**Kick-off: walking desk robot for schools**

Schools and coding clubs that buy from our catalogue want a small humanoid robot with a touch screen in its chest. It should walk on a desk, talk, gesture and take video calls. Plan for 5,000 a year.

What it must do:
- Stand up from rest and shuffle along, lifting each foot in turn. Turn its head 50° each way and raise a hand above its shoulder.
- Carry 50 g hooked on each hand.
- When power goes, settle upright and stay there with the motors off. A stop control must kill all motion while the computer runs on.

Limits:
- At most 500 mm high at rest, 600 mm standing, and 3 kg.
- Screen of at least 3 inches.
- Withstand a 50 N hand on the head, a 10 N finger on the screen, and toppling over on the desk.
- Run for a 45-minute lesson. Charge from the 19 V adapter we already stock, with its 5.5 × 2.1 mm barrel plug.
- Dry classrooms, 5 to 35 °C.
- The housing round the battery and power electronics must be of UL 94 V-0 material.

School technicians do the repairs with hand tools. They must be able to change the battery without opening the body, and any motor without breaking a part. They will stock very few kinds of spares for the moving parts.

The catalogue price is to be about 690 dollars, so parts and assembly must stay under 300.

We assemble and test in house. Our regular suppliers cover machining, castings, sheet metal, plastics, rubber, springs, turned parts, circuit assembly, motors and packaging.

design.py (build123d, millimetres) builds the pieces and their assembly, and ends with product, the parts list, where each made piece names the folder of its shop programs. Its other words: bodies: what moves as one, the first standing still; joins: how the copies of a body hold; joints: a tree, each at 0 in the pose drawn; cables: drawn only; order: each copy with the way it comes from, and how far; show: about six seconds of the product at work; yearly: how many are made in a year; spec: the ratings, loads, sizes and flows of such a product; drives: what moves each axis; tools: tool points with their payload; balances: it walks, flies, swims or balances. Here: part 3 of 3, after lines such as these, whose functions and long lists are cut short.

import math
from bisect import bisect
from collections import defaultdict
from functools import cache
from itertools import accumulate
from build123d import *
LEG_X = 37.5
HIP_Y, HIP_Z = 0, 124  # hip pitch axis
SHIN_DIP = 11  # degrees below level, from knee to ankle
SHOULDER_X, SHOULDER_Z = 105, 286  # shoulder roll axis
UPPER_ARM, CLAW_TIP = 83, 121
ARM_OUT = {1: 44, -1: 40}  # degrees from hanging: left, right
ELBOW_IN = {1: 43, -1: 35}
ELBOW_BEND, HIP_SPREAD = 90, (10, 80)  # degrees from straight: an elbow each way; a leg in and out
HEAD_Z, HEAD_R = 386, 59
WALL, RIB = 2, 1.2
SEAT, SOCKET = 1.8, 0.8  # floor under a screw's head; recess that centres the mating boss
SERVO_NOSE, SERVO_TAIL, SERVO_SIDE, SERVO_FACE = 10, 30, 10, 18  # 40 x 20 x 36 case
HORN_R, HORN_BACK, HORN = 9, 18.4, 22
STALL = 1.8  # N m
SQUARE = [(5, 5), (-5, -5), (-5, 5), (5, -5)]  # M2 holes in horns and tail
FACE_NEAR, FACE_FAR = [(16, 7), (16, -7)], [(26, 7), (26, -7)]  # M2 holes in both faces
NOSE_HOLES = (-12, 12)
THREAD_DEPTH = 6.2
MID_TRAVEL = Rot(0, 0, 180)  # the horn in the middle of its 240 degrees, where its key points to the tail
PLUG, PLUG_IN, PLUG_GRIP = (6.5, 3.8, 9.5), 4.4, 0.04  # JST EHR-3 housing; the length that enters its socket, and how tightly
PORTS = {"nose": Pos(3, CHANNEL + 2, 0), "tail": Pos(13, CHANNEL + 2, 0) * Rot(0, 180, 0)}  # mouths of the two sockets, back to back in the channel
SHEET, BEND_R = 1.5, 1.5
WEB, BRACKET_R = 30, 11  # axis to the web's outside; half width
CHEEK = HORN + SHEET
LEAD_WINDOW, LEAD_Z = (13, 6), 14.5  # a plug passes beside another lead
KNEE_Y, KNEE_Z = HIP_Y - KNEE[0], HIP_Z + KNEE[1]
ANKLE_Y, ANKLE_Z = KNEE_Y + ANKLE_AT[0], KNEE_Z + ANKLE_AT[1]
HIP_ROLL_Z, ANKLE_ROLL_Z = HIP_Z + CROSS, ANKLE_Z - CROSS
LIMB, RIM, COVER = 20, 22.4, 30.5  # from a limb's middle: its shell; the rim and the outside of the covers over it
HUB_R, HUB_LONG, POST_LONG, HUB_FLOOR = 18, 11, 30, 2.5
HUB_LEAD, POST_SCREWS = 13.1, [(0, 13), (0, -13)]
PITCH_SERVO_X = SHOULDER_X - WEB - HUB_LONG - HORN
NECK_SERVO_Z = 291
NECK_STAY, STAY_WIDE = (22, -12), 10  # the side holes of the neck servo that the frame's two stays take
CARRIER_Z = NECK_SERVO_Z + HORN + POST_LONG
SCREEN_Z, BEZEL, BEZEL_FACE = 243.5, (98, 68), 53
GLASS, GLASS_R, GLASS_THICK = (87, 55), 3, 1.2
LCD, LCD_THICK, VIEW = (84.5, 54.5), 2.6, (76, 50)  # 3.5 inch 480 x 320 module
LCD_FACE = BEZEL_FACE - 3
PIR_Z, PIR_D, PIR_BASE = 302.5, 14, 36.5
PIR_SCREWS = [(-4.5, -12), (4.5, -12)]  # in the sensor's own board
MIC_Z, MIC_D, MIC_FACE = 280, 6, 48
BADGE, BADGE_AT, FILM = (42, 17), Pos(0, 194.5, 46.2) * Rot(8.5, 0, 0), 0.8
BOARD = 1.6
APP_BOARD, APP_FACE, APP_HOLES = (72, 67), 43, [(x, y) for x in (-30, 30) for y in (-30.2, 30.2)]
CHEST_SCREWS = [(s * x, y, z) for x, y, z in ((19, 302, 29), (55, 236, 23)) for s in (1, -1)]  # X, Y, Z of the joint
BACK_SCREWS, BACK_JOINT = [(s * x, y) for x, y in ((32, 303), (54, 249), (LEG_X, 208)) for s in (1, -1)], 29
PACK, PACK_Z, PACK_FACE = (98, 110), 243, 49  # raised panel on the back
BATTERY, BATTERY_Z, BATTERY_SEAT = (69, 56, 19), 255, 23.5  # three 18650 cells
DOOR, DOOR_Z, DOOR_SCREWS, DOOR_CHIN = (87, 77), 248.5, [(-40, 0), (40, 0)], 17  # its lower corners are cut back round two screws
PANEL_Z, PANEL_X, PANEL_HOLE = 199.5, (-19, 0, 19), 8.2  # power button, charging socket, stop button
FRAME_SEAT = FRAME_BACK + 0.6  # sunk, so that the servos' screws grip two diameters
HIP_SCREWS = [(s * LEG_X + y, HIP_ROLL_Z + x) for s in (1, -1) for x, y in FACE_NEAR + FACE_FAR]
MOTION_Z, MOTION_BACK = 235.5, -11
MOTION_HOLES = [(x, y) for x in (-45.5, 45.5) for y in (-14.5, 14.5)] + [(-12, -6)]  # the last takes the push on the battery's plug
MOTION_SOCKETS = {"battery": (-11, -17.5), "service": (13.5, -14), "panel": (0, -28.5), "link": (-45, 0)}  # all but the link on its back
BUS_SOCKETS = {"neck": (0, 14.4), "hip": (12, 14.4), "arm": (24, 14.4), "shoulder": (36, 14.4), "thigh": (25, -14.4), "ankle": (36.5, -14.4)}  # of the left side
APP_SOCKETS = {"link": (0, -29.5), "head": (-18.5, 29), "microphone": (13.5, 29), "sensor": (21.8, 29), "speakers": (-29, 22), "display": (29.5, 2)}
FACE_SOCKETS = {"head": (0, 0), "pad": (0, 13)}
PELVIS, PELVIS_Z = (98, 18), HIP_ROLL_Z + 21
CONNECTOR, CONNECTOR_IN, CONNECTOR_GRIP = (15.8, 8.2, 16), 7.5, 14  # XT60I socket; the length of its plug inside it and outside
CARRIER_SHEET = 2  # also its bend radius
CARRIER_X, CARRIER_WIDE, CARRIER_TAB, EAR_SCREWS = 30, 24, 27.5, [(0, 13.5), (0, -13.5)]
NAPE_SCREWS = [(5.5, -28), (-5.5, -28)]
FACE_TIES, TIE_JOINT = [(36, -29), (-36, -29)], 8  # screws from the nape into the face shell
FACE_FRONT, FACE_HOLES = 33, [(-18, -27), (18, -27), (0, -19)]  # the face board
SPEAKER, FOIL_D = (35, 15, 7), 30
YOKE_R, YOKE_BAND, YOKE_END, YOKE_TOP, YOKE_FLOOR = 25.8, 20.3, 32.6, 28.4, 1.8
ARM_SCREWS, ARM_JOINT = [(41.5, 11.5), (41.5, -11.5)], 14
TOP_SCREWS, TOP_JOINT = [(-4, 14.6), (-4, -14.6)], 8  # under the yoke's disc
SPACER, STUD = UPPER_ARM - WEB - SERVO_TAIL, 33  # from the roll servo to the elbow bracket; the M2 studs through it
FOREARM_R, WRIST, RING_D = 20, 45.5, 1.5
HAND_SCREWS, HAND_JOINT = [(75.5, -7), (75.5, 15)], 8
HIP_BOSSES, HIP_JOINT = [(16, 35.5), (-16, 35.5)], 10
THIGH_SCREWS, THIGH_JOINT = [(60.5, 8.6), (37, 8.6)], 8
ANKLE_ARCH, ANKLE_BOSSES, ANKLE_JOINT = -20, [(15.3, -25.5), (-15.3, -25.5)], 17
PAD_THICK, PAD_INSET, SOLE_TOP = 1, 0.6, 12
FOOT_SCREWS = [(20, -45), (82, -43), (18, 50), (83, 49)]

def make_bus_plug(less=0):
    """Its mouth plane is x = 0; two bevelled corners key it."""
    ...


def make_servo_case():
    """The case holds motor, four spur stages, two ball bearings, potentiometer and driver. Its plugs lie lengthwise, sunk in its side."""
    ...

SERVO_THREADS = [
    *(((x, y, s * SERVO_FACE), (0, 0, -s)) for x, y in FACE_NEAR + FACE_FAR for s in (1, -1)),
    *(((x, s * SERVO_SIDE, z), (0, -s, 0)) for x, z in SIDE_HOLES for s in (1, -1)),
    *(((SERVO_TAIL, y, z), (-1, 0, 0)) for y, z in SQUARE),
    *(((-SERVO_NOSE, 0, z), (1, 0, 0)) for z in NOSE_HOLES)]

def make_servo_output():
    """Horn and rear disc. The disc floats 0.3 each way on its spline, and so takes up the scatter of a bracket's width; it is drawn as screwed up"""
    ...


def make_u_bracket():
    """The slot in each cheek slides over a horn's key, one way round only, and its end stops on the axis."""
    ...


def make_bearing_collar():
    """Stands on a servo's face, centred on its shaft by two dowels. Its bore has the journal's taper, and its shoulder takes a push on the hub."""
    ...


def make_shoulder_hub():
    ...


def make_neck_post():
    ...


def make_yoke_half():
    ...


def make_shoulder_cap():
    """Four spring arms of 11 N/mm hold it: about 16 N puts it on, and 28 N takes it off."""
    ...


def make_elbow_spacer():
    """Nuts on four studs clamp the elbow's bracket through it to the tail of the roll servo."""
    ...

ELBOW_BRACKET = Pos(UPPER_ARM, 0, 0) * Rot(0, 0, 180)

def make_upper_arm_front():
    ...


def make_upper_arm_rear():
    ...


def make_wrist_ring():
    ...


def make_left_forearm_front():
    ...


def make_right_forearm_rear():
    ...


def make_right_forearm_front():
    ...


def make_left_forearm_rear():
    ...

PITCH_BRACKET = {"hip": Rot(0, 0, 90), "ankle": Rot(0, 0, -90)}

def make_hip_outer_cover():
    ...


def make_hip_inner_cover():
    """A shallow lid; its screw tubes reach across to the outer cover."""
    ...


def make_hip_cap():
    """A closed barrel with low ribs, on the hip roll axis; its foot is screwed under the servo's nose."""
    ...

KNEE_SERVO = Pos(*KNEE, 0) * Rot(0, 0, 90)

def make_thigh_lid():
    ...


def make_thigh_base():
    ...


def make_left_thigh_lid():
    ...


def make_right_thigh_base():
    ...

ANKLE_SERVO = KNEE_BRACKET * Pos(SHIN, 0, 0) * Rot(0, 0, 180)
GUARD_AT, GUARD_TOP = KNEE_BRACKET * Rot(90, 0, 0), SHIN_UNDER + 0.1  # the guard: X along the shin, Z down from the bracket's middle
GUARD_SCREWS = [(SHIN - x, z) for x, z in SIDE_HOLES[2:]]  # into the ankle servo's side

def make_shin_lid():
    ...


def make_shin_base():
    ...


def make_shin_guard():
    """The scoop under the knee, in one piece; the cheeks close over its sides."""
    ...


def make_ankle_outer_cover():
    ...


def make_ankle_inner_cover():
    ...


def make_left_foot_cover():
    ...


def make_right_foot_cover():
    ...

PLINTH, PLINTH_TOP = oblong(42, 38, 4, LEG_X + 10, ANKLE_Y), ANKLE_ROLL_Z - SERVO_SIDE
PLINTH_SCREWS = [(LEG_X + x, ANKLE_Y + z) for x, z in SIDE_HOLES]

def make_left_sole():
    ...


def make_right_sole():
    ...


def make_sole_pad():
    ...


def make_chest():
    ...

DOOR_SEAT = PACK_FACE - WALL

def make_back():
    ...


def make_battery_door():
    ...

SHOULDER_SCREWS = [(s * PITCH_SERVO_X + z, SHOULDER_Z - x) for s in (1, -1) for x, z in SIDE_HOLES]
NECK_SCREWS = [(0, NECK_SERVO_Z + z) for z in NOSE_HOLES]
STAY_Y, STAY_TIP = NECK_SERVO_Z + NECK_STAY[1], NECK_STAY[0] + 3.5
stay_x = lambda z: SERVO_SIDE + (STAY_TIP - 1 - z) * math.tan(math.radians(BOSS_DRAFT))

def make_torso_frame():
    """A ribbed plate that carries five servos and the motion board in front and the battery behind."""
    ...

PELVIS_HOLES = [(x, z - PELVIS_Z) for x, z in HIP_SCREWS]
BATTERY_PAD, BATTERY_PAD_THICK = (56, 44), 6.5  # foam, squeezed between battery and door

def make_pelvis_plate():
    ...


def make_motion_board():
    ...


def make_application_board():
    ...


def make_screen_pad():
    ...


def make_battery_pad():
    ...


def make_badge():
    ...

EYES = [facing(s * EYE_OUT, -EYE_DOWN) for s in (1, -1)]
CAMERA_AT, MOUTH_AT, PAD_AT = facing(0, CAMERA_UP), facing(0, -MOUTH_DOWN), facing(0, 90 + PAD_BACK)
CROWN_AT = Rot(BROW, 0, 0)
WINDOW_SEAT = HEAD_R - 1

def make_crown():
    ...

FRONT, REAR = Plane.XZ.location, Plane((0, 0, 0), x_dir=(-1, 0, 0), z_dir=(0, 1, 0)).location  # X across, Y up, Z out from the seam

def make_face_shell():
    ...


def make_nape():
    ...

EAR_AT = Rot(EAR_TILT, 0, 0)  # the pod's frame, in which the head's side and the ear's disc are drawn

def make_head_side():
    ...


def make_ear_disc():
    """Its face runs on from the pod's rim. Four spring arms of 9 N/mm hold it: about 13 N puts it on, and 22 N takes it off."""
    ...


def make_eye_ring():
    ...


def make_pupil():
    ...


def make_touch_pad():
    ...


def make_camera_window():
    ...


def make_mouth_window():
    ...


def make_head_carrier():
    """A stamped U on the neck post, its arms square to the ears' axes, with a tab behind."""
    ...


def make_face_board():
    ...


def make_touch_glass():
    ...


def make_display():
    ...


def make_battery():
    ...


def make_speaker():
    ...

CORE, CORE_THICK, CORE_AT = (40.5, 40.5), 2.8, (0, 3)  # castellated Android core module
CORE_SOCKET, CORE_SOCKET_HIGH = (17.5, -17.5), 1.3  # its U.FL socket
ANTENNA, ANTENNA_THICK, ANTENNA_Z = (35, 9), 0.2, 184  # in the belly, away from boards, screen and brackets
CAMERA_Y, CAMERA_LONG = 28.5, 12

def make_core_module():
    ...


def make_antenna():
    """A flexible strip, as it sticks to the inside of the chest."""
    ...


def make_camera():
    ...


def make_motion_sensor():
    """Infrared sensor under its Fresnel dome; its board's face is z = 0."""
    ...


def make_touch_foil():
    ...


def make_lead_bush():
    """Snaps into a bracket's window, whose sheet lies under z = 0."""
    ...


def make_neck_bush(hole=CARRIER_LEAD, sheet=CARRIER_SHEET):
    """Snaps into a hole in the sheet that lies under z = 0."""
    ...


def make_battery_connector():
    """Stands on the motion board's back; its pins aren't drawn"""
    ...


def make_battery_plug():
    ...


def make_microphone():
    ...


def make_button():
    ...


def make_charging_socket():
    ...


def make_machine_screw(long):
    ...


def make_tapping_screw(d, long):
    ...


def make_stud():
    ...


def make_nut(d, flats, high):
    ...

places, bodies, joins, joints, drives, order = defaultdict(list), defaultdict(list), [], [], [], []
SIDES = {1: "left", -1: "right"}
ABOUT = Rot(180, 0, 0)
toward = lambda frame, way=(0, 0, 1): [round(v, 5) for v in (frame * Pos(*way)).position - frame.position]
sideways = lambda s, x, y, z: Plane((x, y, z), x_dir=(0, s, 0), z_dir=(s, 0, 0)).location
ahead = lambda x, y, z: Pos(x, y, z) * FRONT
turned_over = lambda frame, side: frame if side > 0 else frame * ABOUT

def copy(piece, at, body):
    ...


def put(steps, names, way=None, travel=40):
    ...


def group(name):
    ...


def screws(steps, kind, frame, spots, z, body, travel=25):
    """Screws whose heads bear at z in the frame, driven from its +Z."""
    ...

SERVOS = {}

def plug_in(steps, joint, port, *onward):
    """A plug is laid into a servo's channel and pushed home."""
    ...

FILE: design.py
def servo(joint, frame, bracket, on, moves, axis, span, after=None, channel=1, ports=("tail",)):
    """A servo with the leads that are plugged in beforehand, and its joint. `on` and `moves` are (body, "case" or "output"); channel is the side of the frame where the sockets lie, along Y, and the horn, along Z."""
    body = {part: name for name, part in (on, moves)}
    case, horn = turned_over(frame, channel), turned_over(bracket, channel)
    order.insert(0, {"group": f"{joint} servo", "steps": (steps := [])})
    pair = put(steps, [copy("Servo case", case, body["case"]), copy("Servo output", horn, body["output"])])
    SERVOS[joint] = (body["case"], case, pair[0])
    for port in ports:
        plug_in(steps, joint, port)
    joints.append({"name": joint, "type": "hinge", "on": on[0], "moves": moves[0], "at": list(frame.position), "axis": axis, "range": span, **({"after": after} if after else {})})
    drives.append({"joint": joint, "by": pair if on[1] == "case" else pair[::-1], "rated": STALL / 3, "peak": STALL, "speed": 300, "brake": False})
    return f"@{joint} servo"


def bracket_with_bush(steps, frame, body, side, way=None, travel=40):
    """A bracket; a bush is first snapped into the window on that side of its web."""
    bracket = copy("U bracket", frame, body)
    if side:
        at = frame * Pos(WEB - SHEET, 0, side * LEAD_Z) * Rot(0, -90, 0) * Rot(0, 0, 90)
        order.insert(0, {"group": f"bushed {bracket}", "steps": (first := [])})
        put(first, bracket)
        joins.append([put(first, copy("Lead bush", at, body), toward(at), 50), bracket, "snap"])
    put(steps, f"@bushed {bracket}" if side else bracket, way, travel)


def horn_screws(steps, horn, body, kind="Screw M2x5", z=CHEEK):
    """Four in the horn, on the frame's +Z, and two in the floating disc."""
    screws(steps, kind, horn, SQUARE, z, body)
    screws(steps, kind, horn * ABOUT, SQUARE[:2], z, body)


def face_screws(steps, frame, holes, body, z=LIMB):
    for side in (frame, frame * ABOUT):
        screws(steps, "Screw M2x6", side, holes, z, body)


def crossed(name, upper, lower, body, upper_side=0, lower_side=0):
    """Two brackets bolted web to web."""
    steps, web = group(name), upper * Pos(WEB, 0, 0) * Rot(0, -90, 0)
    bracket_with_bush(steps, lower, body, lower_side)
    bracket_with_bush(steps, upper, body, upper_side, [0, 0, 1], 20)
    screws(steps, "Screw M2x5", web, SQUARE, SHEET, body)
    put(steps, [copy("Nut M2", web * ABOUT * Pos(x, y, SHEET), body) for x, y in SQUARE], [0, 0, -1], 20)


LEG = {}

def leg(s):
    side, x = SIDES[s], s * LEG_X
    hip, thigh, shin, ankle, foot = (f"{side} {n}" for n in ("hip", "thigh", "shin", "ankle", "foot"))
    at_thigh, at_shin = sideways(-1, x, HIP_Y, HIP_Z), sideways(1, x, KNEE_Y, KNEE_Z)
    hip_roll, ankle_roll = ahead(x, HIP_Y, HIP_ROLL_Z), ahead(x, ANKLE_Y, ANKLE_ROLL_Z)
    bracket = {"hip roll": hip_roll * Rot(0, 0, -90), "hip pitch": at_thigh * PITCH_BRACKET["hip"], "knee": sideways(-1, x, KNEE_Y, KNEE_Z) * Rot(0, 0, 180 + SHIN_DIP),
               "ankle pitch": sideways(1, x, ANKLE_Y, ANKLE_Z) * PITCH_BRACKET["ankle"], "ankle roll": ankle_roll * Rot(0, 0, 90)}
    case = {"hip roll": hip_roll * Rot(0, 0, 90), "hip pitch": at_thigh, "knee": at_thigh * KNEE_SERVO, "ankle pitch": at_shin * ANKLE_SERVO, "ankle roll": ankle_roll * Rot(0, 0, 90 - 90 * s)}
    risen = {f"{side} knee": -100, f"{side} hip pitch": -45}  # from the crouch, the whole ranges come free as the leg rises or steps aside
    first = {"hip roll": {f"{SIDES[-s]} hip roll": 12, f"{side} shoulder roll": 80}, "hip pitch": {f"{side} knee": -100}, "ankle pitch": risen, "ankle roll": {**risen, f"{side} ankle pitch": -55, f"{side} hip roll": 12}}
    channel, ports = {"hip roll": s, "ankle roll": s}, {"hip pitch": ("nose", "tail"), "ankle pitch": ("nose",), "ankle roll": ()}
    unit = {n: servo(f"{side} {n}", case[n], bracket[n], on, moves, axis, span, first.get(n), channel.get(n, 1), ports.get(n, ("tail",))) for n, on, moves, axis, span in (
        ("hip roll", ("torso", "case"), (hip, "output"), [0, -s, 0], [-HIP_SPREAD[0], HIP_SPREAD[1]]),
        ("hip pitch", (hip, "output"), (thigh, "case"), [-1, 0, 0], [-88, 17]),
        ("knee", (thigh, "case"), (shin, "output"), [1, 0, 0], [-142, 0]),
        ("ankle pitch", (shin, "case"), (ankle, "output"), [-1, 0, 0], [-124, 0]),
        ("ankle roll", (ankle, "output"), (foot, "case"), [0, -s, 0], [-20, 20]))}
    LEG[s] = dict(case=case, bracket=bracket, unit=unit, thigh=at_thigh, shin=at_shin)

    crossed(f"{side} hip cross", bracket["hip roll"], bracket["hip pitch"], hip, lower_side=s)
    crossed(f"{side} ankle cross", bracket["ankle pitch"], bracket["ankle roll"], ankle, upper_side=s)

    steps, below = group(f"{side} foot unit"), Rot(0, 180, 0)
    sole = put(steps, copy(f"{side.title()} sole", Location(), foot))
    put(steps, unit["ankle roll"], [0, 0, 1], 20)
    screws(steps, "Screw M2x6", below, [(-s * u, v) for u, v in PLINTH_SCREWS], WALL - PLINTH_TOP, foot)
    put(steps, f"@{side} ankle cross", [0, 0, 1], 30)
    horn_screws(steps, turned_over(bracket["ankle roll"], s), ankle)
    put(steps, copy(f"{side.title()} foot cover", Location(), foot), [0, 0, 1], 90)
    screws(steps, "Tapping screw 2.2x8", below, [(-s * u, v) for u, v in FOOT_SCREWS], WALL - SOLE_TOP, foot)
    joins.append([put(steps, copy("Sole pad", Location() if s > 0 else Pos(0, 0, PAD_THICK) * below, foot), [0, 0, -1], 10), sole, "glue"])

    steps = group(f"{side} knee unit")
    put(steps, copy("U bracket", bracket["knee"], shin))
    put(steps, unit["ankle pitch"], toward(bracket["knee"], (1, 0, 0)), 20)
    screws(steps, "Screw M2x6", bracket["knee"] * Pos(WEB, 0, 0) * Rot(0, -90, 0), SQUARE, SHEET, shin)

    steps = group(f"{side} leg")
    put(steps, copy("Thigh base" if s > 0 else "Right thigh base", at_thigh, thigh))
    for n in ("hip pitch", "knee"):
        put(steps, unit[n], [1, 0, 0], 30)
    put(steps, copy("Left thigh lid" if s > 0 else "Thigh lid", at_thigh, thigh), [1, 0, 0], 40)
    for n in ("hip pitch", "knee"):
        face_screws(steps, case[n], FACE_FAR, thigh)
    screws(steps, "Tapping screw 2.2x8", at_thigh * ABOUT, [(u, -v) for u, v in THIGH_SCREWS], SEAT - THIGH_JOINT, thigh, 45)
    put(steps, f"@{side} knee unit", toward(bracket["knee"], (1, 0, 0)), 70)
    horn_screws(steps, bracket["knee"], shin)
    plug_in(steps, f"{side} ankle pitch", "tail")  # its lead comes out of the thigh
    put(steps, copy("Shin guard", at_shin * GUARD_AT, shin), toward(at_shin * GUARD_AT), 30)
    screws(steps, "Screw M2x6", at_shin * GUARD_AT, GUARD_SCREWS, SERVO_SIDE + SEAT, shin, 40)
    for piece, way in (("Shin lid", 1), ("Shin base", -1)):
        put(steps, copy(piece, at_shin, shin), [way, 0, 0], 35)
    face_screws(steps, case["ankle pitch"], FACE_FAR, shin, SERVO_FACE + SEAT)
    put(steps, f"@{side} foot unit", [0, 0, -1], 55)
    horn_screws(steps, bracket["ankle pitch"], ankle)
    plug_in(steps, f"{side} ankle roll", "tail", (0, 8, 0), (15, 12, 0), (45, 0, 0))  # after it has passed the ankle's window
    put(steps, f"@{side} hip cross", [0, 0, 1], 35)
    horn_screws(steps, bracket["hip pitch"], hip)
    for n, body, y, z, bosses, joint in (("Ankle", ankle, ANKLE_Y, ANKLE_Z, ANKLE_BOSSES, ANKLE_JOINT), ("Hip", hip, HIP_Y, HIP_Z, HIP_BOSSES, HIP_JOINT)):
        put(steps, copy(f"{n} outer cover", sideways(s, x, y, z), body), [s, 0, 0], 70)
        put(steps, copy(f"{n} inner cover", sideways(-s, x, y, z), body), [-s, 0, 0], 60)
        screws(steps, "Tapping screw 2.2x8", sideways(-s, x, y, z), bosses, SEAT - joint, body, 60)


ARM = {}


def arm(s):
    side = SIDES[s]
    yoke, upper, fore = (f"{side} {n}" for n in ("shoulder", "upper arm", "forearm"))
    pitch, roll = sideways(s, s * PITCH_SERVO_X, 0, SHOULDER_Z) * Rot(0, 0, -90), ahead(s * SHOULDER_X, 0, SHOULDER_Z)
    at_yoke, at_upper = roll * Rot(0, 0, 90 + 90 * s), roll * Rot(0, 0, s * ARM_OUT[s] - 90)
    at_fore = at_upper * Pos(UPPER_ARM, 0, 0) * Rot(0, 0, -s * ELBOW_IN[s])
    unit = servo(f"{side} shoulder pitch", pitch, pitch * MID_TRAVEL, ("torso", "case"), (yoke, "output"), [-1, 0, 0], [-110, 110])
    roll_unit = servo(f"{side} shoulder roll", at_upper, at_yoke, (yoke, "output"), (upper, "case"), [0, -s, 0], [-ARM_OUT[s], 150 - ARM_OUT[s]], {f"{side} elbow": -ELBOW_IN[s]}, s, ("nose",))
    elbow_unit = servo(f"{side} elbow", at_fore, at_upper * ELBOW_BRACKET, (upper, "output"), (fore, "case"), [0, s, 0], [-ELBOW_BEND - ELBOW_IN[s], ELBOW_BEND - ELBOW_IN[s]], None, -s, ("nose",))

    steps, down, tail = group(f"{side} upper arm core"), toward(at_upper, (1, 0, 0)), at_upper * Pos(SERVO_TAIL, 0, 0) * Rot(0, 90, 0)
    put(steps, roll_unit)
    screws(steps, "Stud M2", tail, SQUARE, STUD - THREAD_DEPTH + 0.2, upper)
    put(steps, copy("Elbow spacer", tail, upper), down, 35)
    bracket_with_bush(steps, at_upper * ELBOW_BRACKET, upper, 1, down, 20)
    screws(steps, "Nut M2", tail, SQUARE, SPACER + SHEET, upper, 50)

    steps = group(f"{side} arm")
    put(steps, copy(f"{side.title()} forearm rear", at_fore * ABOUT, fore))
    put(steps, elbow_unit, [0, -1, 0], 30)
    claw = put(steps, copy(f"{side.title()} forearm front", at_fore, fore), [0, -1, 0], 40)
    face_screws(steps, at_fore, FACE_NEAR, fore)
    screws(steps, "Tapping screw 2.9x9.5", at_fore, [(u, s * v) for u, v in HAND_SCREWS], SEAT - HAND_JOINT, fore, 45)
    steps.append({"put": [copy("Wrist ring", at_fore * Pos(WRIST, 0, 0), fore)], "in_place": "opened"})  # it is stretched over the claw into its groove
    put(steps, f"@{side} upper arm core", toward(at_upper, (-1, 0, 0)), 40)
    horn_screws(steps, turned_over(at_upper * ELBOW_BRACKET, -s), upper)
    plug_in(steps, f"{side} shoulder roll", "tail")  # after it has passed the elbow's window
    put(steps, copy("Upper arm rear", at_upper * ABOUT, upper), [0, 1, 0], 35)
    put(steps, copy("Upper arm front", at_upper, upper), [0, -1, 0], 45)
    face_screws(steps, at_upper, FACE_NEAR, upper)
    for spots, joint in ((ARM_SCREWS, ARM_JOINT), (TOP_SCREWS, TOP_JOINT)):
        screws(steps, "Tapping screw 2.2x8", at_upper, spots, SEAT - joint, upper, 55)
    ARM[s] = dict(pitch=pitch, unit=unit, yoke=at_yoke, upper=at_upper, fore=at_fore, claw=claw)


def mount_arm(s):
    yoke, at, pitch = f"{SIDES[s]} shoulder", ARM[s]["yoke"], ARM[s]["pitch"]
    put(order, copy("Shoulder hub", pitch * Pos(0, 0, HORN), yoke), [s, 0, 0], 20)
    bracket_with_bush(order, at, yoke, 1, [s, 0, 0], 20)
    screws(order, "Screw M2x16", pitch, SQUARE, HORN + HUB_LONG + SHEET, yoke, 45)
    put(order, f"@{SIDES[s]} arm", [s, 0, 0], 40)
    halves = [put(order, copy("Yoke half", f, yoke), toward(f), 40) for f in (at, at * ABOUT)]
    horn_screws(order, turned_over(at, s), yoke, "Screw M2x6", CHEEK + YOKE_FLOOR)
    for f, half in zip((at, at * ABOUT), halves):
        joins.append([put(order, copy("Shoulder cap", f, yoke), toward(f), 15), half, "snap"])


HEAD, NECK = Pos(0, 0, HEAD_Z), Pos(0, 0, NECK_SERVO_Z) * Rot(0, 0, -90)
EARS = {s: sideways(s, 0, 0, HEAD_Z) * EAR_AT for s in SIDES}
FACE_BOARD_AT = HEAD * FRONT * Pos(0, 0, FACE_FRONT - BOARD)
APP_BOARD_AT = FRONT * Pos(0, SCREEN_Z, APP_FACE) * Rot(0, 180, 0)
MOTION_BOARD_AT = FRONT * Pos(0, MOTION_Z, MOTION_BACK)
CONNECTOR_AT = MOTION_BOARD_AT * Pos(*MOTION_SOCKETS["battery"], 0) * ABOUT


def head():
    steps = group("camera board")
    board = put(steps, copy("Face board", FACE_BOARD_AT, "head"))
    joins.append([put(steps, copy("Camera", FACE_BOARD_AT * Pos(0, CAMERA_Y, BOARD), "head"), [0, -1, 0], 20), board, "solder"])

    steps = group("crown unit")
    crown = put(steps, copy("Crown", HEAD * CROWN_AT, "head"))
    joins.append([put(steps, copy("Touch foil", HEAD * PAD_AT, "head"), toward(PAD_AT, (0, 0, -1)), 70), crown, "glue"])
    joins.append([put(steps, copy("Touch pad", HEAD * PAD_AT, "head"), toward(PAD_AT), 10), crown, "glue"])
    joins.append([put(steps, copy("Camera window", HEAD * CAMERA_AT * Pos(0, 0, WINDOW_SEAT), "head"), toward(CAMERA_AT), 10), crown, "glue"])

    steps = group("mask")  # crown and face shell are cemented in their lap, and lift off as one
    face = put(steps, copy("Face shell", HEAD, "head"))
    joins.append([put(steps, copy("Mouth window", HEAD * MOUTH_AT * Pos(0, 0, WINDOW_SEAT), "head"), toward(MOUTH_AT), 10), face, "glue"])
    put(steps, "@crown unit", toward(CROWN_AT), 20)
    joins.append([crown, face, "glue"])
    for eye in EYES:
        ring = put(steps, copy("Eye ring", HEAD * eye, "head"), toward(eye), 12)
        joins.extend([[ring, crown, "glue"], [ring, face, "glue"], [put(steps, copy("Pupil", HEAD * eye, "head"), toward(eye), 12), ring, "glue"]])
    steps.append({"put": ["@camera board"], "path": [[0, 40, 0], [0, 0, -110]]})
    screws(steps, "Tapping screw 2.2x8", FACE_BOARD_AT * Rot(0, 180, 0), FACE_HOLES, 0, "head", 100)

    put(order, copy("Neck post", Pos(0, 0, NECK_SERVO_Z + HORN), "head"), [0, 0, 1], 20)
    screws(order, "Screw M2x6", NECK, SQUARE, HORN + HUB_FLOOR, "head", 40)
    carrier = put(order, copy("Head carrier", Pos(0, 0, CARRIER_Z), "head"), [0, 0, 1], 20)
    joins.append([put(order, copy("Neck bush", Pos(0, 0, CARRIER_Z + CARRIER_SHEET), "head"), [0, 0, 1], 6), carrier, "snap"])
    screws(order, "Tapping screw 2.2x8", Pos(0, 0, CARRIER_Z), POST_SCREWS, CARRIER_SHEET, "head")
    for at in EARS.values():
        joins.append([put(order, copy("Speaker", at * Pos(0, 0, CARRIER_X), "head"), toward(at), 15), carrier, "glue"])
    put(order, copy("Nape", HEAD, "head"), [0, 1, 0], 45)
    screws(order, "Screw M2x4", HEAD * REAR, NAPE_SCREWS, CARRIER_TAB + SEAT, "head", 35)
    order.append({"put": ["@mask"], "path": [[0, -3, 0], [0, -19, 3], [0, 0, 100]]})
    screws(order, "Tapping screw 2.2x8", HEAD * REAR, FACE_TIES, SEAT - TIE_JOINT, "head", 65)
    for at in EARS.values():
        shell = put(order, copy("Head side", at, "head"), toward(at), 35)
        screws(order, "Screw M2x4", at, EAR_SCREWS, CARRIER_X + SEAT, "head", 45)
        joins.append([put(order, copy("Ear disc", at, "head"), toward(at), 15), shell, "snap"])


def torso_shells():
    front, back, inside = [0, -1, 0], [0, 1, 0], FRONT * Rot(0, 180, 0)
    steps = group("computer")
    board = put(steps, copy("Application board", APP_BOARD_AT, "torso"))
    joins.append([put(steps, copy("Core module", APP_BOARD_AT * Pos(*CORE_AT, BOARD), "torso"), back, 10), board, "solder"])
    joins.append([put(steps, copy("Screen pad", FRONT * Pos(0, SCREEN_Z, APP_FACE), "torso"), front, 10), board, "glue"])

    steps = group("chest unit")
    chest = put(steps, copy("Chest", FRONT, "torso"))
    for piece, at, way in (("Touch glass", Pos(0, SCREEN_Z, BEZEL_FACE - GLASS_THICK), front), ("Badge", BADGE_AT, front), ("Display", Pos(0, SCREEN_Z, LCD_FACE - LCD_THICK), back),
                           ("Microphone", Pos(0, MIC_Z, MIC_FACE), back), ("Antenna", Location(), back)):
        joins.append([put(steps, copy(piece, FRONT * at, "torso"), way, 20), chest, "glue"])
    put(steps, copy("Motion sensor", FRONT * Pos(0, PIR_Z, PIR_BASE), "torso"), back, 20)
    screws(steps, "Tapping screw 2.2x8", inside * Pos(0, PIR_Z, 0), PIR_SCREWS, BOARD - PIR_BASE, "torso")
    put(steps, "@computer", back, 55)
    screws(steps, "Tapping screw 2.2x8", APP_BOARD_AT, APP_HOLES, BOARD, "torso")
    put(order, "@chest unit", front, 95)
    for x, y, z in CHEST_SCREWS[::2]:
        screws(order, "Tapping screw 2.9x9.5", inside, [(x, y), (-x, y)], SEAT - z, "torso", 65)

    steps = group("back unit")
    put(steps, copy("Back", REAR, "torso"))
    put(steps, [copy(piece, REAR * Pos(x, PANEL_Z, PACK_FACE), "torso") for piece, x in zip(("Power button", "Charging socket", "Stop button"), PANEL_X)], back, 25)
    put(steps, [copy("Nut M8x1", REAR * Pos(x, PANEL_Z, PACK_FACE - WALL) * ABOUT, "torso") for x in PANEL_X], front, 25)
    put(order, "@back unit", back, 60)
    screws(order, "Tapping screw 2.9x9.5", REAR, BACK_SCREWS, BACK_JOINT + SEAT, "torso", 40)
    put(order, copy("Battery", REAR * Pos(0, BATTERY_Z, BATTERY_SEAT), "torso"), back, 35)
    joins.append([put(order, copy("Battery plug", CONNECTOR_AT, "torso"), back, 35), "Battery connector-1", "press"])
    steps = group("door unit")
    door = put(steps, copy("Battery door", REAR * Pos(0, DOOR_Z, DOOR_SEAT), "torso"))
    joins.append([put(steps, copy("Battery pad", REAR * Pos(0, BATTERY_Z, DOOR_SEAT - BATTERY_PAD_THICK), "torso"), front, 10), door, "glue"])
    put(order, "@door unit", back, 15)
    screws(order, "Tapping screw 2.2x8", REAR * Pos(0, DOOR_Z, 0), DOOR_SCREWS, PACK_FACE, "torso")


def robot():
    frame = copy("Torso frame", FRONT, "torso")
    for s in SIDES:
        leg(s)
        arm(s)
    put(order, frame)
    neck = servo("neck", NECK, NECK * MID_TRAVEL, ("torso", "case"), ("head", "output"), [0, 0, 1], [-60, 60])
    for at, unit in ((NECK, neck), *((ARM[s]["pitch"], ARM[s]["unit"]) for s in SIDES)):
        put(order, unit, [0, -1, 0], 45)
        put(order, copy("Bearing collar", at * Pos(0, 0, SERVO_FACE), "torso"), toward(at), 20)
        screws(order, "Screw M2x6", at, FACE_FAR, SERVO_FACE + WALL, "torso")
        for s in SIDES if unit == neck else ():
            screws(order, "Screw M2x6", sideways(s, 0, -NECK_STAY[0], STAY_Y), [(0, 0)], stay_x(NECK_STAY[0] - 2) + WALL, "torso")
    for s in SIDES:
        put(order, LEG[s]["unit"]["hip roll"], [0, -1, 0], 45)
    screws(order, "Screw M2x6", REAR, HIP_SCREWS, -FRAME_SEAT, "torso")
    screws(order, "Screw M2x14", REAR, SHOULDER_SCREWS + NECK_SCREWS, -FRAME_SEAT, "torso")
    steps = group("controller")
    board = put(steps, copy("Motion board", MOTION_BOARD_AT, "torso"))
    joins.append([put(steps, copy("Battery connector", CONNECTOR_AT, "torso"), [0, 1, 0], 10), board, "solder"])
    put(order, "@controller", [0, -1, 0], 60)
    screws(order, "Tapping screw 2.2x8", MOTION_BOARD_AT, MOTION_HOLES, BOARD, "torso")
    pelvis = ahead(0, HIP_Y - SERVO_FACE, PELVIS_Z)
    put(order, copy("Pelvis plate", pelvis, "torso"), [0, -1, 0], 15)
    screws(order, "Screw M2x6", pelvis, PELVIS_HOLES, SHEET, "torso")
    for s in SIDES:
        cap = sideways(s, s * LEG_X, HIP_Y, HIP_ROLL_Z)
        put(order, copy("Hip cap", cap, "torso"), [0, 0, -1], 30)
        screws(order, "Screw M2x6", cap * Rot(90, 0, 0), [(x, 0) for x in NOSE_HOLES], SERVO_NOSE + WALL - 0.03, "torso")
        put(order, f"@{SIDES[s]} leg", [0, 0, -1], 40)
        horn_screws(order, turned_over(LEG[s]["bracket"]["hip roll"], s), f"{SIDES[s]} hip")
        mount_arm(s)
    head()
    torso_shells()


robot()


# ================================================================ wiring
# Rails
#   VPACK   battery, 11.1 V 30 A, by 14 AWG wires and the XT60I pair to the motion board; its thermistor's wire takes the signal pin
#   VSERVO  VPACK through a 30 A blade fuse and two MOSFETs: 17 servos at stall draw 23.8 A. The stop button opens the gate circuit and so cuts all of them
#   5 V     step-down on the motion board, on a 2 A fuse of its own ahead of the servos' fuse, 2 A: application board, amplifier, face board
#   3.8 V   step-down on the application board, 2 A: core module.   3.3 V  a regulator on each board, 0.6 A.   1.8 V  the module's side of the level shifter
#   Charge  19 V 1 A from an outside adapter, by the rear socket, a 2 A fuse and a clamp to the motion board's charger: 12.6 V 1 A, ended by its timer, only from 0 to 40 C
# Motors: each servo holds its own driver and potentiometer and draws 1.4 A at stall. A lead (3 x 22 AWG, JST EH, 3 A) feeds two at most, 2.8 A, through its own resettable fuse
#   motion board J3, J4 -> hip roll.   J5, J6 -> hip pitch -> knee.   J7, J8 -> ankle pitch -> ankle roll
#   motion board J9, J10 -> shoulder pitch.   J11, J12 -> shoulder roll -> elbow.   J13 -> neck
#   while the knees fold, the controller limits the current that drives them down, but not what holds the body up; the squeeze between hip and ankle covers, once measured, sets the limit
# Buttons and sensors
#   power button, stop button, charging socket -> panel leads -> motion board J2; the inertial sensor is on that board; J14 -> link -> application board J1
#   the power button starts the 5 V rail and the controller holds it; at the next press the robot crouches, Android shuts down, and the controller lets go
#   service socket under the battery door, motion board J15 -> ESD array U6 -> link -> the core module's loading port
#   touch glass -> its flex, soldered to the screen's -> application board J3; microphone -> J5; motion sensor -> J6; J2 -> speaker leads -> both speakers
#   antenna -> its coaxial lead -> the core module's U.FL socket
#   camera, infrared receiver and eye lamps on the face board, touch pad -> face board J2; face board J1 -> head lead -> application board J4
# Leads come finished: a plug passes every window and curved slot, and the limbs' shells close round their leads. Each has a bow for its joints' whole ranges.
# The leads to chest, back and mask lie in loops, so that these are plugged up while they stand off. Only the servos' plugs are drawn
cables = []
BUS_LEAD, BATTERY_WIRE, THERMISTOR_WIRE, PANEL_LEAD, LINK_LEAD, HEAD_LEAD = (1.3, 3), (3, 1), (1, 1), (1.2, 2), (3, 8), (2.6, 8)  # thickness and cores
SCREEN_FLEX, TOUCH_FLEX, MIC_LEAD, SENSOR_LEAD, SPEAKER_LEAD, PAD_WIRE, COAX = (0.3, 20), (0.3, 5), (1, 2), (1, 3), (1.2, 2), (0.8, 1), (1.13, 2)
EH_HIGH, PH_HIGH, GH_HIGH = 8.1, 8, 6  # JST sockets with their plugs
WORLD = Location()


def stops_in(body, frame=WORLD, signs=(1, 1, 1)):
    """Gives stops for a lead from points in a frame of a body; the signs mirror them for the other side."""
    return lambda *points: [(body, (frame * Pos(*(s * v for s, v in zip(signs, point)))).position) for point in points]


def end(body, frame, point, way):
    """Where a lead leaves a terminal, and in which direction."""
    return body, (frame * Pos(*point)).position, Vector(toward(frame, way))


def socket(board, at, high, body="torso"):
    """On a board's front, or on its back if high is negative."""
    return end(body, board, (*at, high + BOARD * (high > 0)), (0, 0, high))


def bus_socket(name, s=1):
    return socket(MOTION_BOARD_AT, (s * BUS_SOCKETS[name][0], BUS_SOCKETS[name][1]), EH_HIGH)


def servo_plug(joint, port):
    body, case, _ = SERVOS[joint]
    return end(body, case * PORTS[port], (PLUG_IN - PLUG[0], 0, 0), (-1, 0, 0))


def lead(size, first, stops, last):
    """At each stop it runs along the circle through that stop and its neighbours."""
    stops = [first[:2], *stops, last[:2]]
    chords = [b[1] - a[1] for a, b in zip(stops, stops[1:])]
    ways = [first[2], *(u / u.length**2 + v / v.length**2 for u, v in zip(chords, chords[1:])), -last[2]]
    through = [[body, [round(v, 2) for v in at], [round(v, 3) for v in way.normalized()]] for (body, at), way in zip(stops, ways)]
    cables.append({"d": size[0], "cores": size[1], "finish": "black rubber", "through": through})


def wire_arm(s):
    side, at = SIDES[s], ARM[s]
    torso, yoke = (stops_in(body, signs=(s, 1, 1)) for body in ("torso", f"{side} shoulder"))
    upper, fore = stops_in(f"{side} upper arm", at["upper"], (1, s, 1)), stops_in(f"{side} forearm", at["fore"], (1, s, 1))
    in_front = [(38, -10.5, 244.5), (42.5, -17.5, 250.5), (42.5, -12.5, 260.5)]
    behind = [(39, -7, 249), (47, -8.5, 247.5), (56, -2, 246.5), (61, 8, 249.5), (60.5, 14, 256), (54, 14.5, 258.7), (46, 12, 260.5)]  # the left servo's sockets face the frame: round the end of its ledge
    lead(BUS_LEAD, bus_socket("shoulder", s), torso(*(behind if s > 0 else in_front)), servo_plug(f"{side} shoulder pitch", "tail"))
    lead(BUS_LEAD, bus_socket("arm", s), torso((24, -12, 255.5), (27, -16, 285), (36, -8, 300), (54, -4, 299.5))
         + yoke((65, -7, 297.5), (70.5, -11.5, 293), (75.5, -14.5, 288), (81, -12.5, 281), (81.5, -3, 280), (82, 0.5, 292))
         + upper((-22.5, -2, 0), (-16, 4.5, 0), (-8, 7.5, 0)), servo_plug(f"{side} shoulder roll", "nose"))
    lead(BUS_LEAD, servo_plug(f"{side} shoulder roll", "tail"), upper((28, 10.5, 1), (34, 9.5, 6), (38.5, 4, 12.5), (47, 0, 14.5), (54, 0, 14.5))
         + upper((58.5, -5, 13), (59.5, -10, 2), (59, -7, -11), (58, 1, -15.5), (58.5, 9, -11), (59, 8, -4))  # the bow in the fork
         + fore((-18.5, -11.5, -1), (-12, -12, 0), (-5.5, -8.5, 0)), servo_plug(f"{side} elbow", "nose"))


def wire_leg(s):
    side, at = SIDES[s], LEG[s]
    torso, hip, ankle, foot = (stops_in(body, signs=(s, 1, 1)) for body in ("torso", f"{side} hip", f"{side} ankle", f"{side} foot"))
    thigh, shin = stops_in(f"{side} thigh", at["thigh"], (1, 1, s)), stops_in(f"{side} shin", at["case"]["ankle pitch"], (1, 1, s))
    lead(BUS_LEAD, bus_socket("hip", s), torso((14, -7, 244), (21, -3, 224), (26.5, 0, 211)), servo_plug(f"{side} hip roll", "tail"))
    lead(BUS_LEAD, bus_socket("thigh", s), torso((24, -7.5, 223), (17, -12, 223), (10.5, -10, 212), (9, -3, 197), (9, -6, 187), (11, -17, 189), (17, -20, 182), (20, -12, 176), (21, -2.5, 169))
         + hip((23.5, -1, 152.5)) + thigh((-10.5, 21, 10.5), (-18, 14, 1.5), (-13, 8.5, -1)), servo_plug(f"{side} hip pitch", "nose"))
    lead(BUS_LEAD, servo_plug(f"{side} hip pitch", "tail"), thigh((21, 9.5, 0), (28, 11, -1), (33.5, 5, -2), (36, 1, -2), (43, -3.5, 0)), servo_plug(f"{side} knee", "tail"))
    lead(BUS_LEAD, bus_socket("ankle", s), torso((37, -9, 220), (30, -17, 219), (19, -12, 213), (14, -1.5, 200), (13, 1, 186), (11, 7, 179), (12, 17, 183), (19, 20, 179), (22, 14, 174), (22, 4.5, 169))
         + hip((23, 2.5, 153)) + thigh((-13, 22, 11.5), (-21, 14, 4), (-13.5, 7.5, 1), (0, 11, 2), (20.5, 11, 2.5), (29.5, 10.5, 2.5), (33, 5, 2.5), (36, -6, 2), (40.5, -22, 0), (43, -36, 0), (47.5, -44, 0))
         + shin((47, 19.5, 0), (39, 18, 0), (31, 13.5, 0), (23.5, 9, 0)), servo_plug(f"{side} ankle pitch", "tail"))
    lead(BUS_LEAD, servo_plug(f"{side} ankle pitch", "nose"), shin((-6.5, 7, 0), (-15, 10.5, -1), (-15, 18, -0.5))
         + ankle((46, 11.5, 61.5), (51, 6.5, 58.5)) + foot((56, 5.5, 49.5), (66.5, 6, 42.5), (67, 6, 38.5)), servo_plug(f"{side} ankle roll", "tail"))


def wire_trunk():
    torso, head = stops_in("torso"), stops_in("head", HEAD)
    for size, z in ((BATTERY_WIRE, 7), (BATTERY_WIRE, 10.5), (THERMISTOR_WIRE, 13)):
        hood = end("torso", CONNECTOR_AT, (CONNECTOR[0] / 2, 0, CONNECTOR[2] + z), (1, 0, 0))
        lead(size, end("torso", WORLD, (30, hood[1].Y, BATTERY_Z - BATTERY[1] / 2 + 1), (-0.8, 0, -1)), [], hood)
    panel_pin = lambda x: socket(MOTION_BOARD_AT, (x, MOTION_SOCKETS["panel"][1]), -PH_HIGH)
    for s in SIDES:
        lead(PANEL_LEAD, end("torso", WORLD, (s * PANEL_X[2], PACK_FACE - 14, PANEL_Z - 3.2), (0, 0, -1)),
             stops_in("torso", signs=(s, 1, 1))((21.5, 33, 180), (14, 31, 169), (7, 31, 180), (8, 31, 198), (6, 26, 206)), panel_pin(4 * s))
    lead(PANEL_LEAD, end("torso", WORLD, (0, PACK_FACE - 12, PANEL_Z - 3.2), (0, 0, -1)), torso((0, 35, 180.5), (0, 31, 170), (0, 23, 171), (0, 22, 190), (0, 28.5, 200), (0, 26, 206)), panel_pin(0))
    lead(BUS_LEAD, bus_socket("neck"), torso((1, -10, 253), (5, -22, 262), (12.5, -32, 277.5), (13, -32, 289), (9, -25, 291.5)), servo_plug("neck", "tail"))
    lead(LINK_LEAD, socket(MOTION_BOARD_AT, MOTION_SOCKETS["link"], PH_HIGH), torso((-43, -12, 236), (-25, -24.5, 246), (-5, -23, 246), (3, -13, 233.5), (2, -13.5, 222.5), (0, -23.5, 215)), socket(APP_BOARD_AT, APP_SOCKETS["link"], PH_HIGH))
    x, y = APP_SOCKETS["display"]
    on_board, on_chest = lambda *stop: end("torso", APP_BOARD_AT, *stop), lambda *stop: end("torso", FRONT, *stop)
    lead(SCREEN_FLEX, on_board((x + 4, y, BOARD + 1), (1, 0, 0)), stops_in("torso", APP_BOARD_AT)((39.5, y, -0.5)), on_board((40.5, y, APP_FACE - LCD_FACE + LCD_THICK), (0, 0, 1)))
    lead(TOUCH_FLEX, on_board((40.5, y, -4.1), (1, 0, 0.3)), stops_in("torso", APP_BOARD_AT)((42.9, y, -5.6)), on_board((42.9, y, APP_FACE - BEZEL_FACE + GLASS_THICK), (0, 0, 1)))
    radio = end("torso", APP_BOARD_AT * Pos(*CORE_AT, BOARD), (*CORE_SOCKET, CORE_THICK + CORE_SOCKET_HIGH), (0.2, -1, 0))
    lead(COAX, on_chest((0, ANTENNA_Z, 42.6), (-1, 0.4, -0.1)), torso((-13, -40, 193), (-19.5, -37.5, 214)), radio)
    lead(MIC_LEAD, on_chest((0, MIC_Z, MIC_FACE - 2.7), (0, 0, -1)), torso((-3.5, -35.5, 279.5), (-11, -31, 274.5)), socket(APP_BOARD_AT, APP_SOCKETS["microphone"], GH_HIGH))
    lead(SENSOR_LEAD, on_chest((-4, PIR_Z - 2, PIR_BASE - BOARD - 0.4), (-1, -0.6, -0.3)), torso((-14.5, -34.5, 293), (-20, -31.5, 283.5), (-22, -30, 276.5)), socket(APP_BOARD_AT, APP_SOCKETS["sensor"], GH_HIGH))
    lead(HEAD_LEAD, socket(APP_BOARD_AT, APP_SOCKETS["head"], GH_HIGH), torso((14, -23.5, 266), (5.5, -24.5, 239.5), (21.5, -12, 225.5), (22, -1.5, 248.5), (15.5, -12, 273.5), (12.5, -3.5, 302.5))
         + head((12.5, -3.5, -72), (2.5, -2, -43), (0, 14, -14), (4, 23.5, 14.5), (6, 4.5, 23), (3, -13.5, 5)), socket(FACE_BOARD_AT, FACE_SOCKETS["head"], -GH_HIGH, "head"))
    x, y = APP_SOCKETS["speakers"]
    speaker = lambda s: end("head", EARS[s], (s * SPEAKER[0] / 2, 0, CARRIER_X + 2), (s, -1, 0))
    lead(SPEAKER_LEAD, socket(APP_BOARD_AT, (x - 1.3, y), GH_HIGH), torso((31, -27, 261), (32, -28.5, 232.5), (31, -18, 230.5), (29, -15.5, 250), (20, -9, 270), (12, 1.5, 300))
         + head((13, 0.5, -72), (2.5, 1.5, -42.5), (16, 16, -26), (30, 23, -11)), speaker(1))
    lead(SPEAKER_LEAD, socket(APP_BOARD_AT, (x + 1.3, y), GH_HIGH), torso((27, -27.5, 261), (28, -29.5, 232), (25.5, -19.5, 230.5), (23.5, -17, 250), (19, -4.5, 270.5), (12.5, 4, 300))
         + head((12, 4, -72), (-1.5, 3, -42.5), (-16, 16, -26), (-30, 23, -11)), speaker(-1))
    lead(PAD_WIRE, socket(FACE_BOARD_AT, FACE_SOCKETS["pad"], -GH_HIGH, "head"), head((0, -14, 20), (0, 3, 42)), end("head", HEAD * PAD_AT, (0, 0, HEAD_R - WALL - 0.2), (0, 0, -1)))


for side in SIDES:
    wire_arm(side)
    wire_leg(side)
wire_trunk()


def placed(piece, name):
    return [at * piece for at in places[name]]


if __name__ == "__main__":
    assembly = Compound(children=[
        *placed(make_torso_frame(), "Torso frame"),  # Torso frame
        *placed(make_chest(), "Chest"),  # Chest
        *placed(make_back(), "Back"),  # Back
        *placed(make_battery_door(), "Battery door"),  # Battery door
        *placed(make_battery_pad(), "Battery pad"),  # Battery pad
        *placed(make_screen_pad(), "Screen pad"),  # Screen pad
        *placed(make_badge(), "Badge"),  # Badge
        *placed(make_pelvis_plate(), "Pelvis plate"),  # Pelvis plate
        *placed(make_motion_board(), "Motion board"),  # Motion board
        *placed(make_application_board(), "Application board"),  # Application board
        *placed(make_face_board(), "Face board"),  # Face board
        *placed(make_bearing_collar(), "Bearing collar"),  # Bearing collar
        *placed(make_hip_cap(), "Hip cap"),  # Hip cap
        *placed(make_u_bracket(), "U bracket"),  # U bracket
        *placed(make_neck_post(), "Neck post"),  # Neck post
        *placed(make_head_carrier(), "Head carrier"),  # Head carrier
        *placed(make_crown(), "Crown"),  # Crown
        *placed(make_face_shell(), "Face shell"),  # Face shell
        *placed(make_nape(), "Nape"),  # Nape
        *placed(make_head_side(), "Head side"),  # Head side
        *placed(make_ear_disc(), "Ear disc"),  # Ear disc
        *placed(make_eye_ring(), "Eye ring"),  # Eye ring
        *placed(make_pupil(), "Pupil"),  # Pupil
        *placed(make_touch_pad(), "Touch pad"),  # Touch pad
        *placed(make_camera_window(), "Camera window"),  # Camera window

        *placed(make_mouth_window(), "Mouth window"),  # Mouth window
        *placed(make_shoulder_hub(), "Shoulder hub"),  # Shoulder hub
        *placed(make_yoke_half(), "Yoke half"),  # Yoke half
        *placed(make_shoulder_cap(), "Shoulder cap"),  # Shoulder cap
        *placed(make_elbow_spacer(), "Elbow spacer"),  # Elbow spacer
        *placed(make_upper_arm_front(), "Upper arm front"),  # Upper arm front
        *placed(make_upper_arm_rear(), "Upper arm rear"),  # Upper arm rear
        *placed(make_left_forearm_front(), "Left forearm front"),  # Left forearm front
        *placed(make_left_forearm_rear(), "Left forearm rear"),  # Left forearm rear
        *placed(make_right_forearm_front(), "Right forearm front"),  # Right forearm front
        *placed(make_right_forearm_rear(), "Right forearm rear"),  # Right forearm rear
        *placed(make_hip_outer_cover(), "Hip outer cover"),  # Hip outer cover
        *placed(make_hip_inner_cover(), "Hip inner cover"),  # Hip inner cover
        *placed(make_thigh_lid(), "Thigh lid"),  # Thigh lid
        *placed(make_thigh_base(), "Thigh base"),  # Thigh base
        *placed(make_left_thigh_lid(), "Left thigh lid"),  # Left thigh lid
        *placed(make_right_thigh_base(), "Right thigh base"),  # Right thigh base
        *placed(make_shin_lid(), "Shin lid"),  # Shin lid
        *placed(make_shin_base(), "Shin base"),  # Shin base
        *placed(make_shin_guard(), "Shin guard"),  # Shin guard
        *placed(make_ankle_outer_cover(), "Ankle outer cover"),  # Ankle outer cover
        *placed(make_ankle_inner_cover(), "Ankle inner cover"),  # Ankle inner cover
        *placed(make_left_foot_cover(), "Left foot cover"),  # Left foot cover
        *placed(make_right_foot_cover(), "Right foot cover"),  # Right foot cover
        *placed(make_left_sole(), "Left sole"),  # Left sole
        *placed(make_right_sole(), "Right sole"),  # Right sole
        *placed(make_sole_pad(), "Sole pad"),  # Sole pad
        *placed(make_servo_case(), "Servo case"),  # Servo case
        *placed(make_servo_output(), "Servo output"),  # Servo output
        *placed(make_bus_plug(), "Bus plug"),  # Bus plug
        *placed(make_wrist_ring(), "Wrist ring"),  # Wrist ring
        *placed(make_touch_glass(), "Touch glass"),  # Touch glass
        *placed(make_display(), "Display"),  # Display
        *placed(make_battery(), "Battery"),  # Battery
        *placed(make_speaker(), "Speaker"),  # Speaker
        *placed(make_core_module(), "Core module"),  # Core module
        *placed(make_antenna(), "Antenna"),  # Antenna
        *placed(make_camera(), "Camera"),  # Camera
        *placed(make_motion_sensor(), "Motion sensor"),  # Motion sensor
        *placed(make_touch_foil(), "Touch foil"),  # Touch foil
        *placed(make_lead_bush(), "Lead bush"),  # Lead bush
        *placed(make_neck_bush(), "Neck bush"),  # Neck bush
        *placed(make_microphone(), "Microphone"),  # Microphone
        *placed(make_button(), "Power button"),  # Power button
        *placed(make_button(), "Stop button"),  # Stop button
        *placed(make_battery_connector(), "Battery connector"),  # Battery connector
        *placed(make_battery_plug(), "Battery plug"),  # Battery plug
        *placed(make_charging_socket(), "Charging socket"),  # Charging socket
        *placed(make_machine_screw(4), "Screw M2x4"),  # Screw M2x4
        *placed(make_machine_screw(5), "Screw M2x5"),  # Screw M2x5
        *placed(make_machine_screw(6), "Screw M2x6"),  # Screw M2x6
        *placed(make_machine_screw(14), "Screw M2x14"),  # Screw M2x14
        *placed(make_machine_screw(16), "Screw M2x16"),  # Screw M2x16
        *placed(make_stud(), "Stud M2"),  # Stud M2
        *placed(make_tapping_screw(2.2, 8), "Tapping screw 2.2x8"),  # Tapping screw 2.2x8
        *placed(make_tapping_screw(2.9, 9.5), "Tapping screw 2.9x9.5"),  # Tapping screw 2.9x9.5
        *placed(make_nut(2, 4, 1.6), "Nut M2"),  # Nut M2
        *placed(make_nut(8, 13, 4), "Nut M8x1"),  # Nut M8x1
    ])

WHITE, RED, DARK, ALUMINIUM = "#ececea plastic", "#96201a plastic", "#141214 plastic", "aluminium 5052-H32"
SERVO = "bus servo 40 x 20 x 36, 11.1 V 1.4 A, 1.8 N m, 240 degrees, metal gears 280:1, through shaft with keyed horn and floating rear disc, two JST EH sockets, motor windings shorted when unpowered"
made = lambda folder, material, finish: {"folder": folder, "material": material, "finish": finish}
tapped = lambda at, way, long, d=2, pitch=0.4, male=False: {"male": male, "d": d, "pitch": pitch, "from": list(at), "to": [a + w * long for a, w in zip(at, way)]}
both = lambda joint, value: {f"{side} {joint}": value for side in SIDES.values()}
pose = lambda side, rise, swing=0: {f"{side} hip pitch": swing - 0.45 * rise, f"{side} knee": -rise, f"{side} ankle pitch": -swing - 0.55 * rise}
stance = lambda rise: {**pose("left", rise), **pose("right", rise)}
lean = lambda by: {"left hip roll": -by, "left ankle roll": by, "right hip roll": by, "right ankle roll": -by}

product = {
    "name": "Tabletop humanoid robot with chest screen",
    "yearly": 5000,
    "pieces": {
        "Torso frame": made("torso_frame", "PA6-GF30 V0", "black plastic"),
        "Chest": made("chest", "ABS V0", WHITE),
        "Back": made("back", "ABS V0", WHITE),
        "Battery door": made("battery_door", "ABS V0", WHITE),
        "Battery pad": made("battery_pad", "foam V0", "dark grey foam"),
        "Screen pad": made("screen_pad", "foam V0", "dark grey foam"),
        "Badge": made("badge", "PC", "#2a2a28 plastic"),
        "Pelvis plate": made("pelvis_plate", ALUMINIUM, "aluminium"),
        "Motion board": made("motion_board", "FR4", "green"),
        "Application board": made("application_board", "FR4", "green"),
        "Face board": made("face_board", "FR4", "green"),
        "Bearing collar": made("bearing_collar", "PBT V0", "black plastic"),
        "Hip cap": made("hip_cap", "ABS V0", RED),
        "U bracket": made("u_bracket", ALUMINIUM, "black anodised aluminium"),
        "Neck post": made("neck_post", "PA6-GF30 V0", "black plastic"),
        "Head carrier": made("head_carrier", ALUMINIUM, "aluminium"),
        "Crown": made("crown", "ABS", RED),
        "Face shell": made("face_shell", "ABS V0", WHITE),
        "Nape": made("nape", "ABS V0", WHITE),
        "Head side": made("head_side", "ABS", WHITE),
        "Ear disc": made("ear_disc", "ABS", WHITE),
        "Eye ring": made("eye_ring", "PC", "#8e8e96 plastic"),
        "Pupil": made("pupil", "PC", DARK),
        "Touch pad": made("touch_pad", "ABS", DARK),
        "Camera window": made("camera_window", "PC", DARK),
        "Mouth window": made("mouth_window", "PC", DARK),
        "Shoulder hub": made("shoulder_hub", "PA6-GF30 V0", "black plastic"),
        "Yoke half": made("yoke_half", "PC-ABS", RED),
        "Shoulder cap": made("shoulder_cap", "ABS", RED),
        "Elbow spacer": made("elbow_spacer", "PA6-GF30", "black plastic"),
        "Upper arm front": made("upper_arm_front", "ABS", WHITE),
        "Upper arm rear": made("upper_arm_rear", "ABS", WHITE),
        "Left forearm front": made("left_forearm_front", "ABS", WHITE),
        "Left forearm rear": made("left_forearm_rear", "ABS", WHITE),
        "Right forearm front": made("right_forearm_front", "ABS", WHITE),
        "Right forearm rear": made("right_forearm_rear", "ABS", WHITE),
        "Hip outer cover": made("hip_outer_cover", "PC-ABS V0", RED),
        "Hip inner cover": made("hip_inner_cover", "PC-ABS V0", RED),
        "Thigh lid": made("thigh_lid", "ABS", WHITE),
        "Thigh base": made("thigh_base", "ABS", WHITE),
        "Left thigh lid": made("left_thigh_lid", "ABS", WHITE),
        "Right thigh base": made("right_thigh_base", "ABS", WHITE),
        "Shin lid": made("shin_lid", "PC-ABS", RED),
        "Shin base": made("shin_base", "PC-ABS", RED),
        "Shin guard": made("shin_guard", "PC-ABS", RED),
        "Ankle outer cover": made("ankle_outer_cover", "PC-ABS", RED),
        "Ankle inner cover": made("ankle_inner_cover", "PC-ABS", RED),
        "Left foot cover": made("left_foot_cover", "ABS", WHITE),
        "Right foot cover": made("right_foot_cover", "ABS", WHITE),
        "Left sole": made("left_sole", "ABS", RED),
        "Right sole": made("right_sole", "ABS", RED),
        "Sole pad": made("sole_pad", "rubber EPDM", "dark grey rubber"),
        "Servo case": {"bought": SERVO, "finish": "black plastic", "material": "PA6-GF30", "grams": 50, "threads": [tapped(at, way, THREAD_DEPTH) for at, way in SERVO_THREADS]},
        "Servo output": {"bought": SERVO, "finish": "aluminium", "material": "aluminium 6061-T6", "grams": 8, "threads": [tapped((x, y, s * HORN), (0, 0, -s), HORN - HORN_BACK) for x, y in SQUARE for s in (1, -1)]},
        "Bus plug": {"bought": "JST EHR-3 crimp housing, 2.5 mm pitch, 3 A with 22 AWG", "finish": "white plastic", "material": "PA6", "grams": 0.15},
        "Wrist ring": {"bought": "O-ring 45 x 1.5, stretched round the wrist", "finish": "black rubber", "material": "rubber NBR", "grams": 0.5},
        "Touch glass": {"bought": "capacitive touch glass 87 x 55 x 1.1", "finish": "#0c0e0c plastic", "material": "glass", "grams": 13},
        "Display": {"bought": "3.5 inch TFT display 480 x 320 with one MIPI DSI lane, 3.3 V 0.4 W", "finish": "black plastic", "material": "glass", "grams": 24},
        "Battery": {"bought": "lithium-ion battery pack of three high-drain 18650 cells, 11.1 V 2100 mAh 30 A, with balancing protection board and 10k thermistor", "finish": "blue plastic", "material": "PVC", "grams": 150},
        "Speaker": {"bought": "loudspeaker 35 x 15, 8 ohm 1 W", "finish": "black plastic", "material": "ABS", "grams": 6},
        "Core module": {"bought": "Android core module 40.5 x 40.5 with Wi-Fi and Bluetooth on U.FL, 3.8 V 1.5 W", "finish": "tin", "material": "FR4", "grams": 10},
        "Antenna": {"bought": "self-adhesive flex dipole antenna 35 x 9, 2.4 and 5 GHz, with 1.13 coax and U.FL", "finish": "black plastic", "material": "copper", "grams": 0.7},
        "Camera": {"bought": "USB camera module 2 MP with M7 lens, 66 degrees diagonal, 3.3 V 0.3 W", "finish": "black plastic", "material": "ABS", "grams": 2},
        "Motion sensor": {"bought": "passive infrared sensor module with 14 mm Fresnel dome, 3.3 V", "finish": "#a4a4a8 plastic", "material": "HDPE", "grams": 2},
        "Touch foil": {"bought": "self-adhesive copper foil 30 mm, electrode of the touch sensor", "finish": "copper", "material": "copper", "grams": 0.5},
        "Lead bush": {"bought": "nylon snap-in grommet bush for a 13 x 6 window", "finish": "black plastic", "material": "PA6", "grams": 0.1},
        "Neck bush": {"bought": "nylon snap-in grommet bush for a 14 mm hole", "finish": "black plastic", "material": "PA6", "grams": 0.2},
        "Microphone": {"bought": "electret microphone capsule 6 x 2.7", "finish": "black plastic", "material": "aluminium 1050-H14", "grams": 0.3},
        **{f"{job} button": {"bought": f"{action} push button switch M8 x 1, normally {rest}, 24 V 2 A", "finish": f"{colour} plastic", "material": "PC", "grams": 3, "threads": [tapped((0, 0, 0), (0, 0, -1), 9, 8, 1, True)]}
           for job, action, rest, colour in (("Power", "momentary", "open", "black"), ("Stop", "latching", "closed", "red"))},  # each is drawn as one piece, its plunger out
        "Battery connector": {"bought": "XT60I board socket, 30 A, with signal pin", "finish": "yellow plastic", "material": "PA6", "grams": 3.5},
        "Battery plug": {"bought": "XT60I cable plug with angled hood, 30 A, with signal pin", "finish": "yellow plastic", "material": "PA6", "grams": 4},
        "Charging socket": {"bought": "JACK 5.5x2.1"},
        **{f"Screw M2x{long}": {"bought": f"ISO7045 M2x{long} with nylon locking patch"} for long in (4, 5, 6, 14, 16)},
        "Stud M2": {"bought": f"ROD M2x{STUD} with threadlocker"},
        "Tapping screw 2.2x8": {"bought": "TAPPING 2.2x8"},
        "Tapping screw 2.9x9.5": {"bought": "TAPPING 2.9x9.5"},
        "Nut M2": {"bought": "ISO4032 M2"},
        "Nut M8x1": {"bought": "ISO4035 M8x1"},
    },
    "bodies": dict(bodies),
    "joins": joins,
    "joints": sorted(joints, key=lambda joint: joint["on"] != "torso"),
    "drives": drives,
    "tools": [{"on": ARM[s]["claw"], "at": list((ARM[s]["fore"] * Pos(CLAW_TIP - 20, 0, 0)).position), "payload_kg": 0.05} for s in SIDES],
    "balances": True,
    # Rails, drivers and inputs are listed with the wiring
    "cables": cables,
    "order": order,
    "show": [
        {"move": stance(100), "seconds": 1.2},
        {"move": {"neck": 40, "left shoulder roll": 55, "left elbow": -125, "right shoulder pitch": 70, "right elbow": 30}, "seconds": 0.9},
        {"move": {"neck": -40, "left elbow": -55, "right elbow": -20}, "seconds": 0.6},
        {"move": {"neck": 0, **both("shoulder roll", -22), **both("elbow", -20), "left shoulder pitch": 30, "right shoulder pitch": -30, **lean(9)}, "seconds": 0.8},
        {"move": pose("right", 70, 5), "seconds": 0.4},
        {"move": {**pose("right", 100, 7), **pose("left", 100, -7)}, "seconds": 0.4},
        {"move": {"left shoulder pitch": -30, "right shoulder pitch": 30, **lean(-9)}, "seconds": 0.6},
        {"move": {**pose("left", 70), **pose("right", 100)}, "seconds": 0.4},
        {"move": stance(100), "seconds": 0.3},
        {"move": {**lean(0), **both("shoulder pitch", 0)}, "seconds": 0.4},
        {"move": {**stance(0), **both("shoulder roll", 0), **both("elbow", 0)}, "seconds": 1},
    ],
    "spec": {
        "grams": 2350,
        "volts": 11.1, "size": [None, None, 445],
        "loads": [*({"joint": joint, "newton_metres": STALL} for joint in ("neck", *(f"left {n}" for n in ("shoulder pitch", "shoulder roll", "elbow", "hip roll", "hip pitch", "knee", "ankle pitch", "ankle roll")))),
                  {"on": "Touch pad-1", "newtons": 50, "way": [0, 0, -1]}, {"on": "Touch glass-1", "newtons": 10, "way": [0, 1, 0]}],  # a stalled servo; a hand on the head; a finger on the screen
    },
}
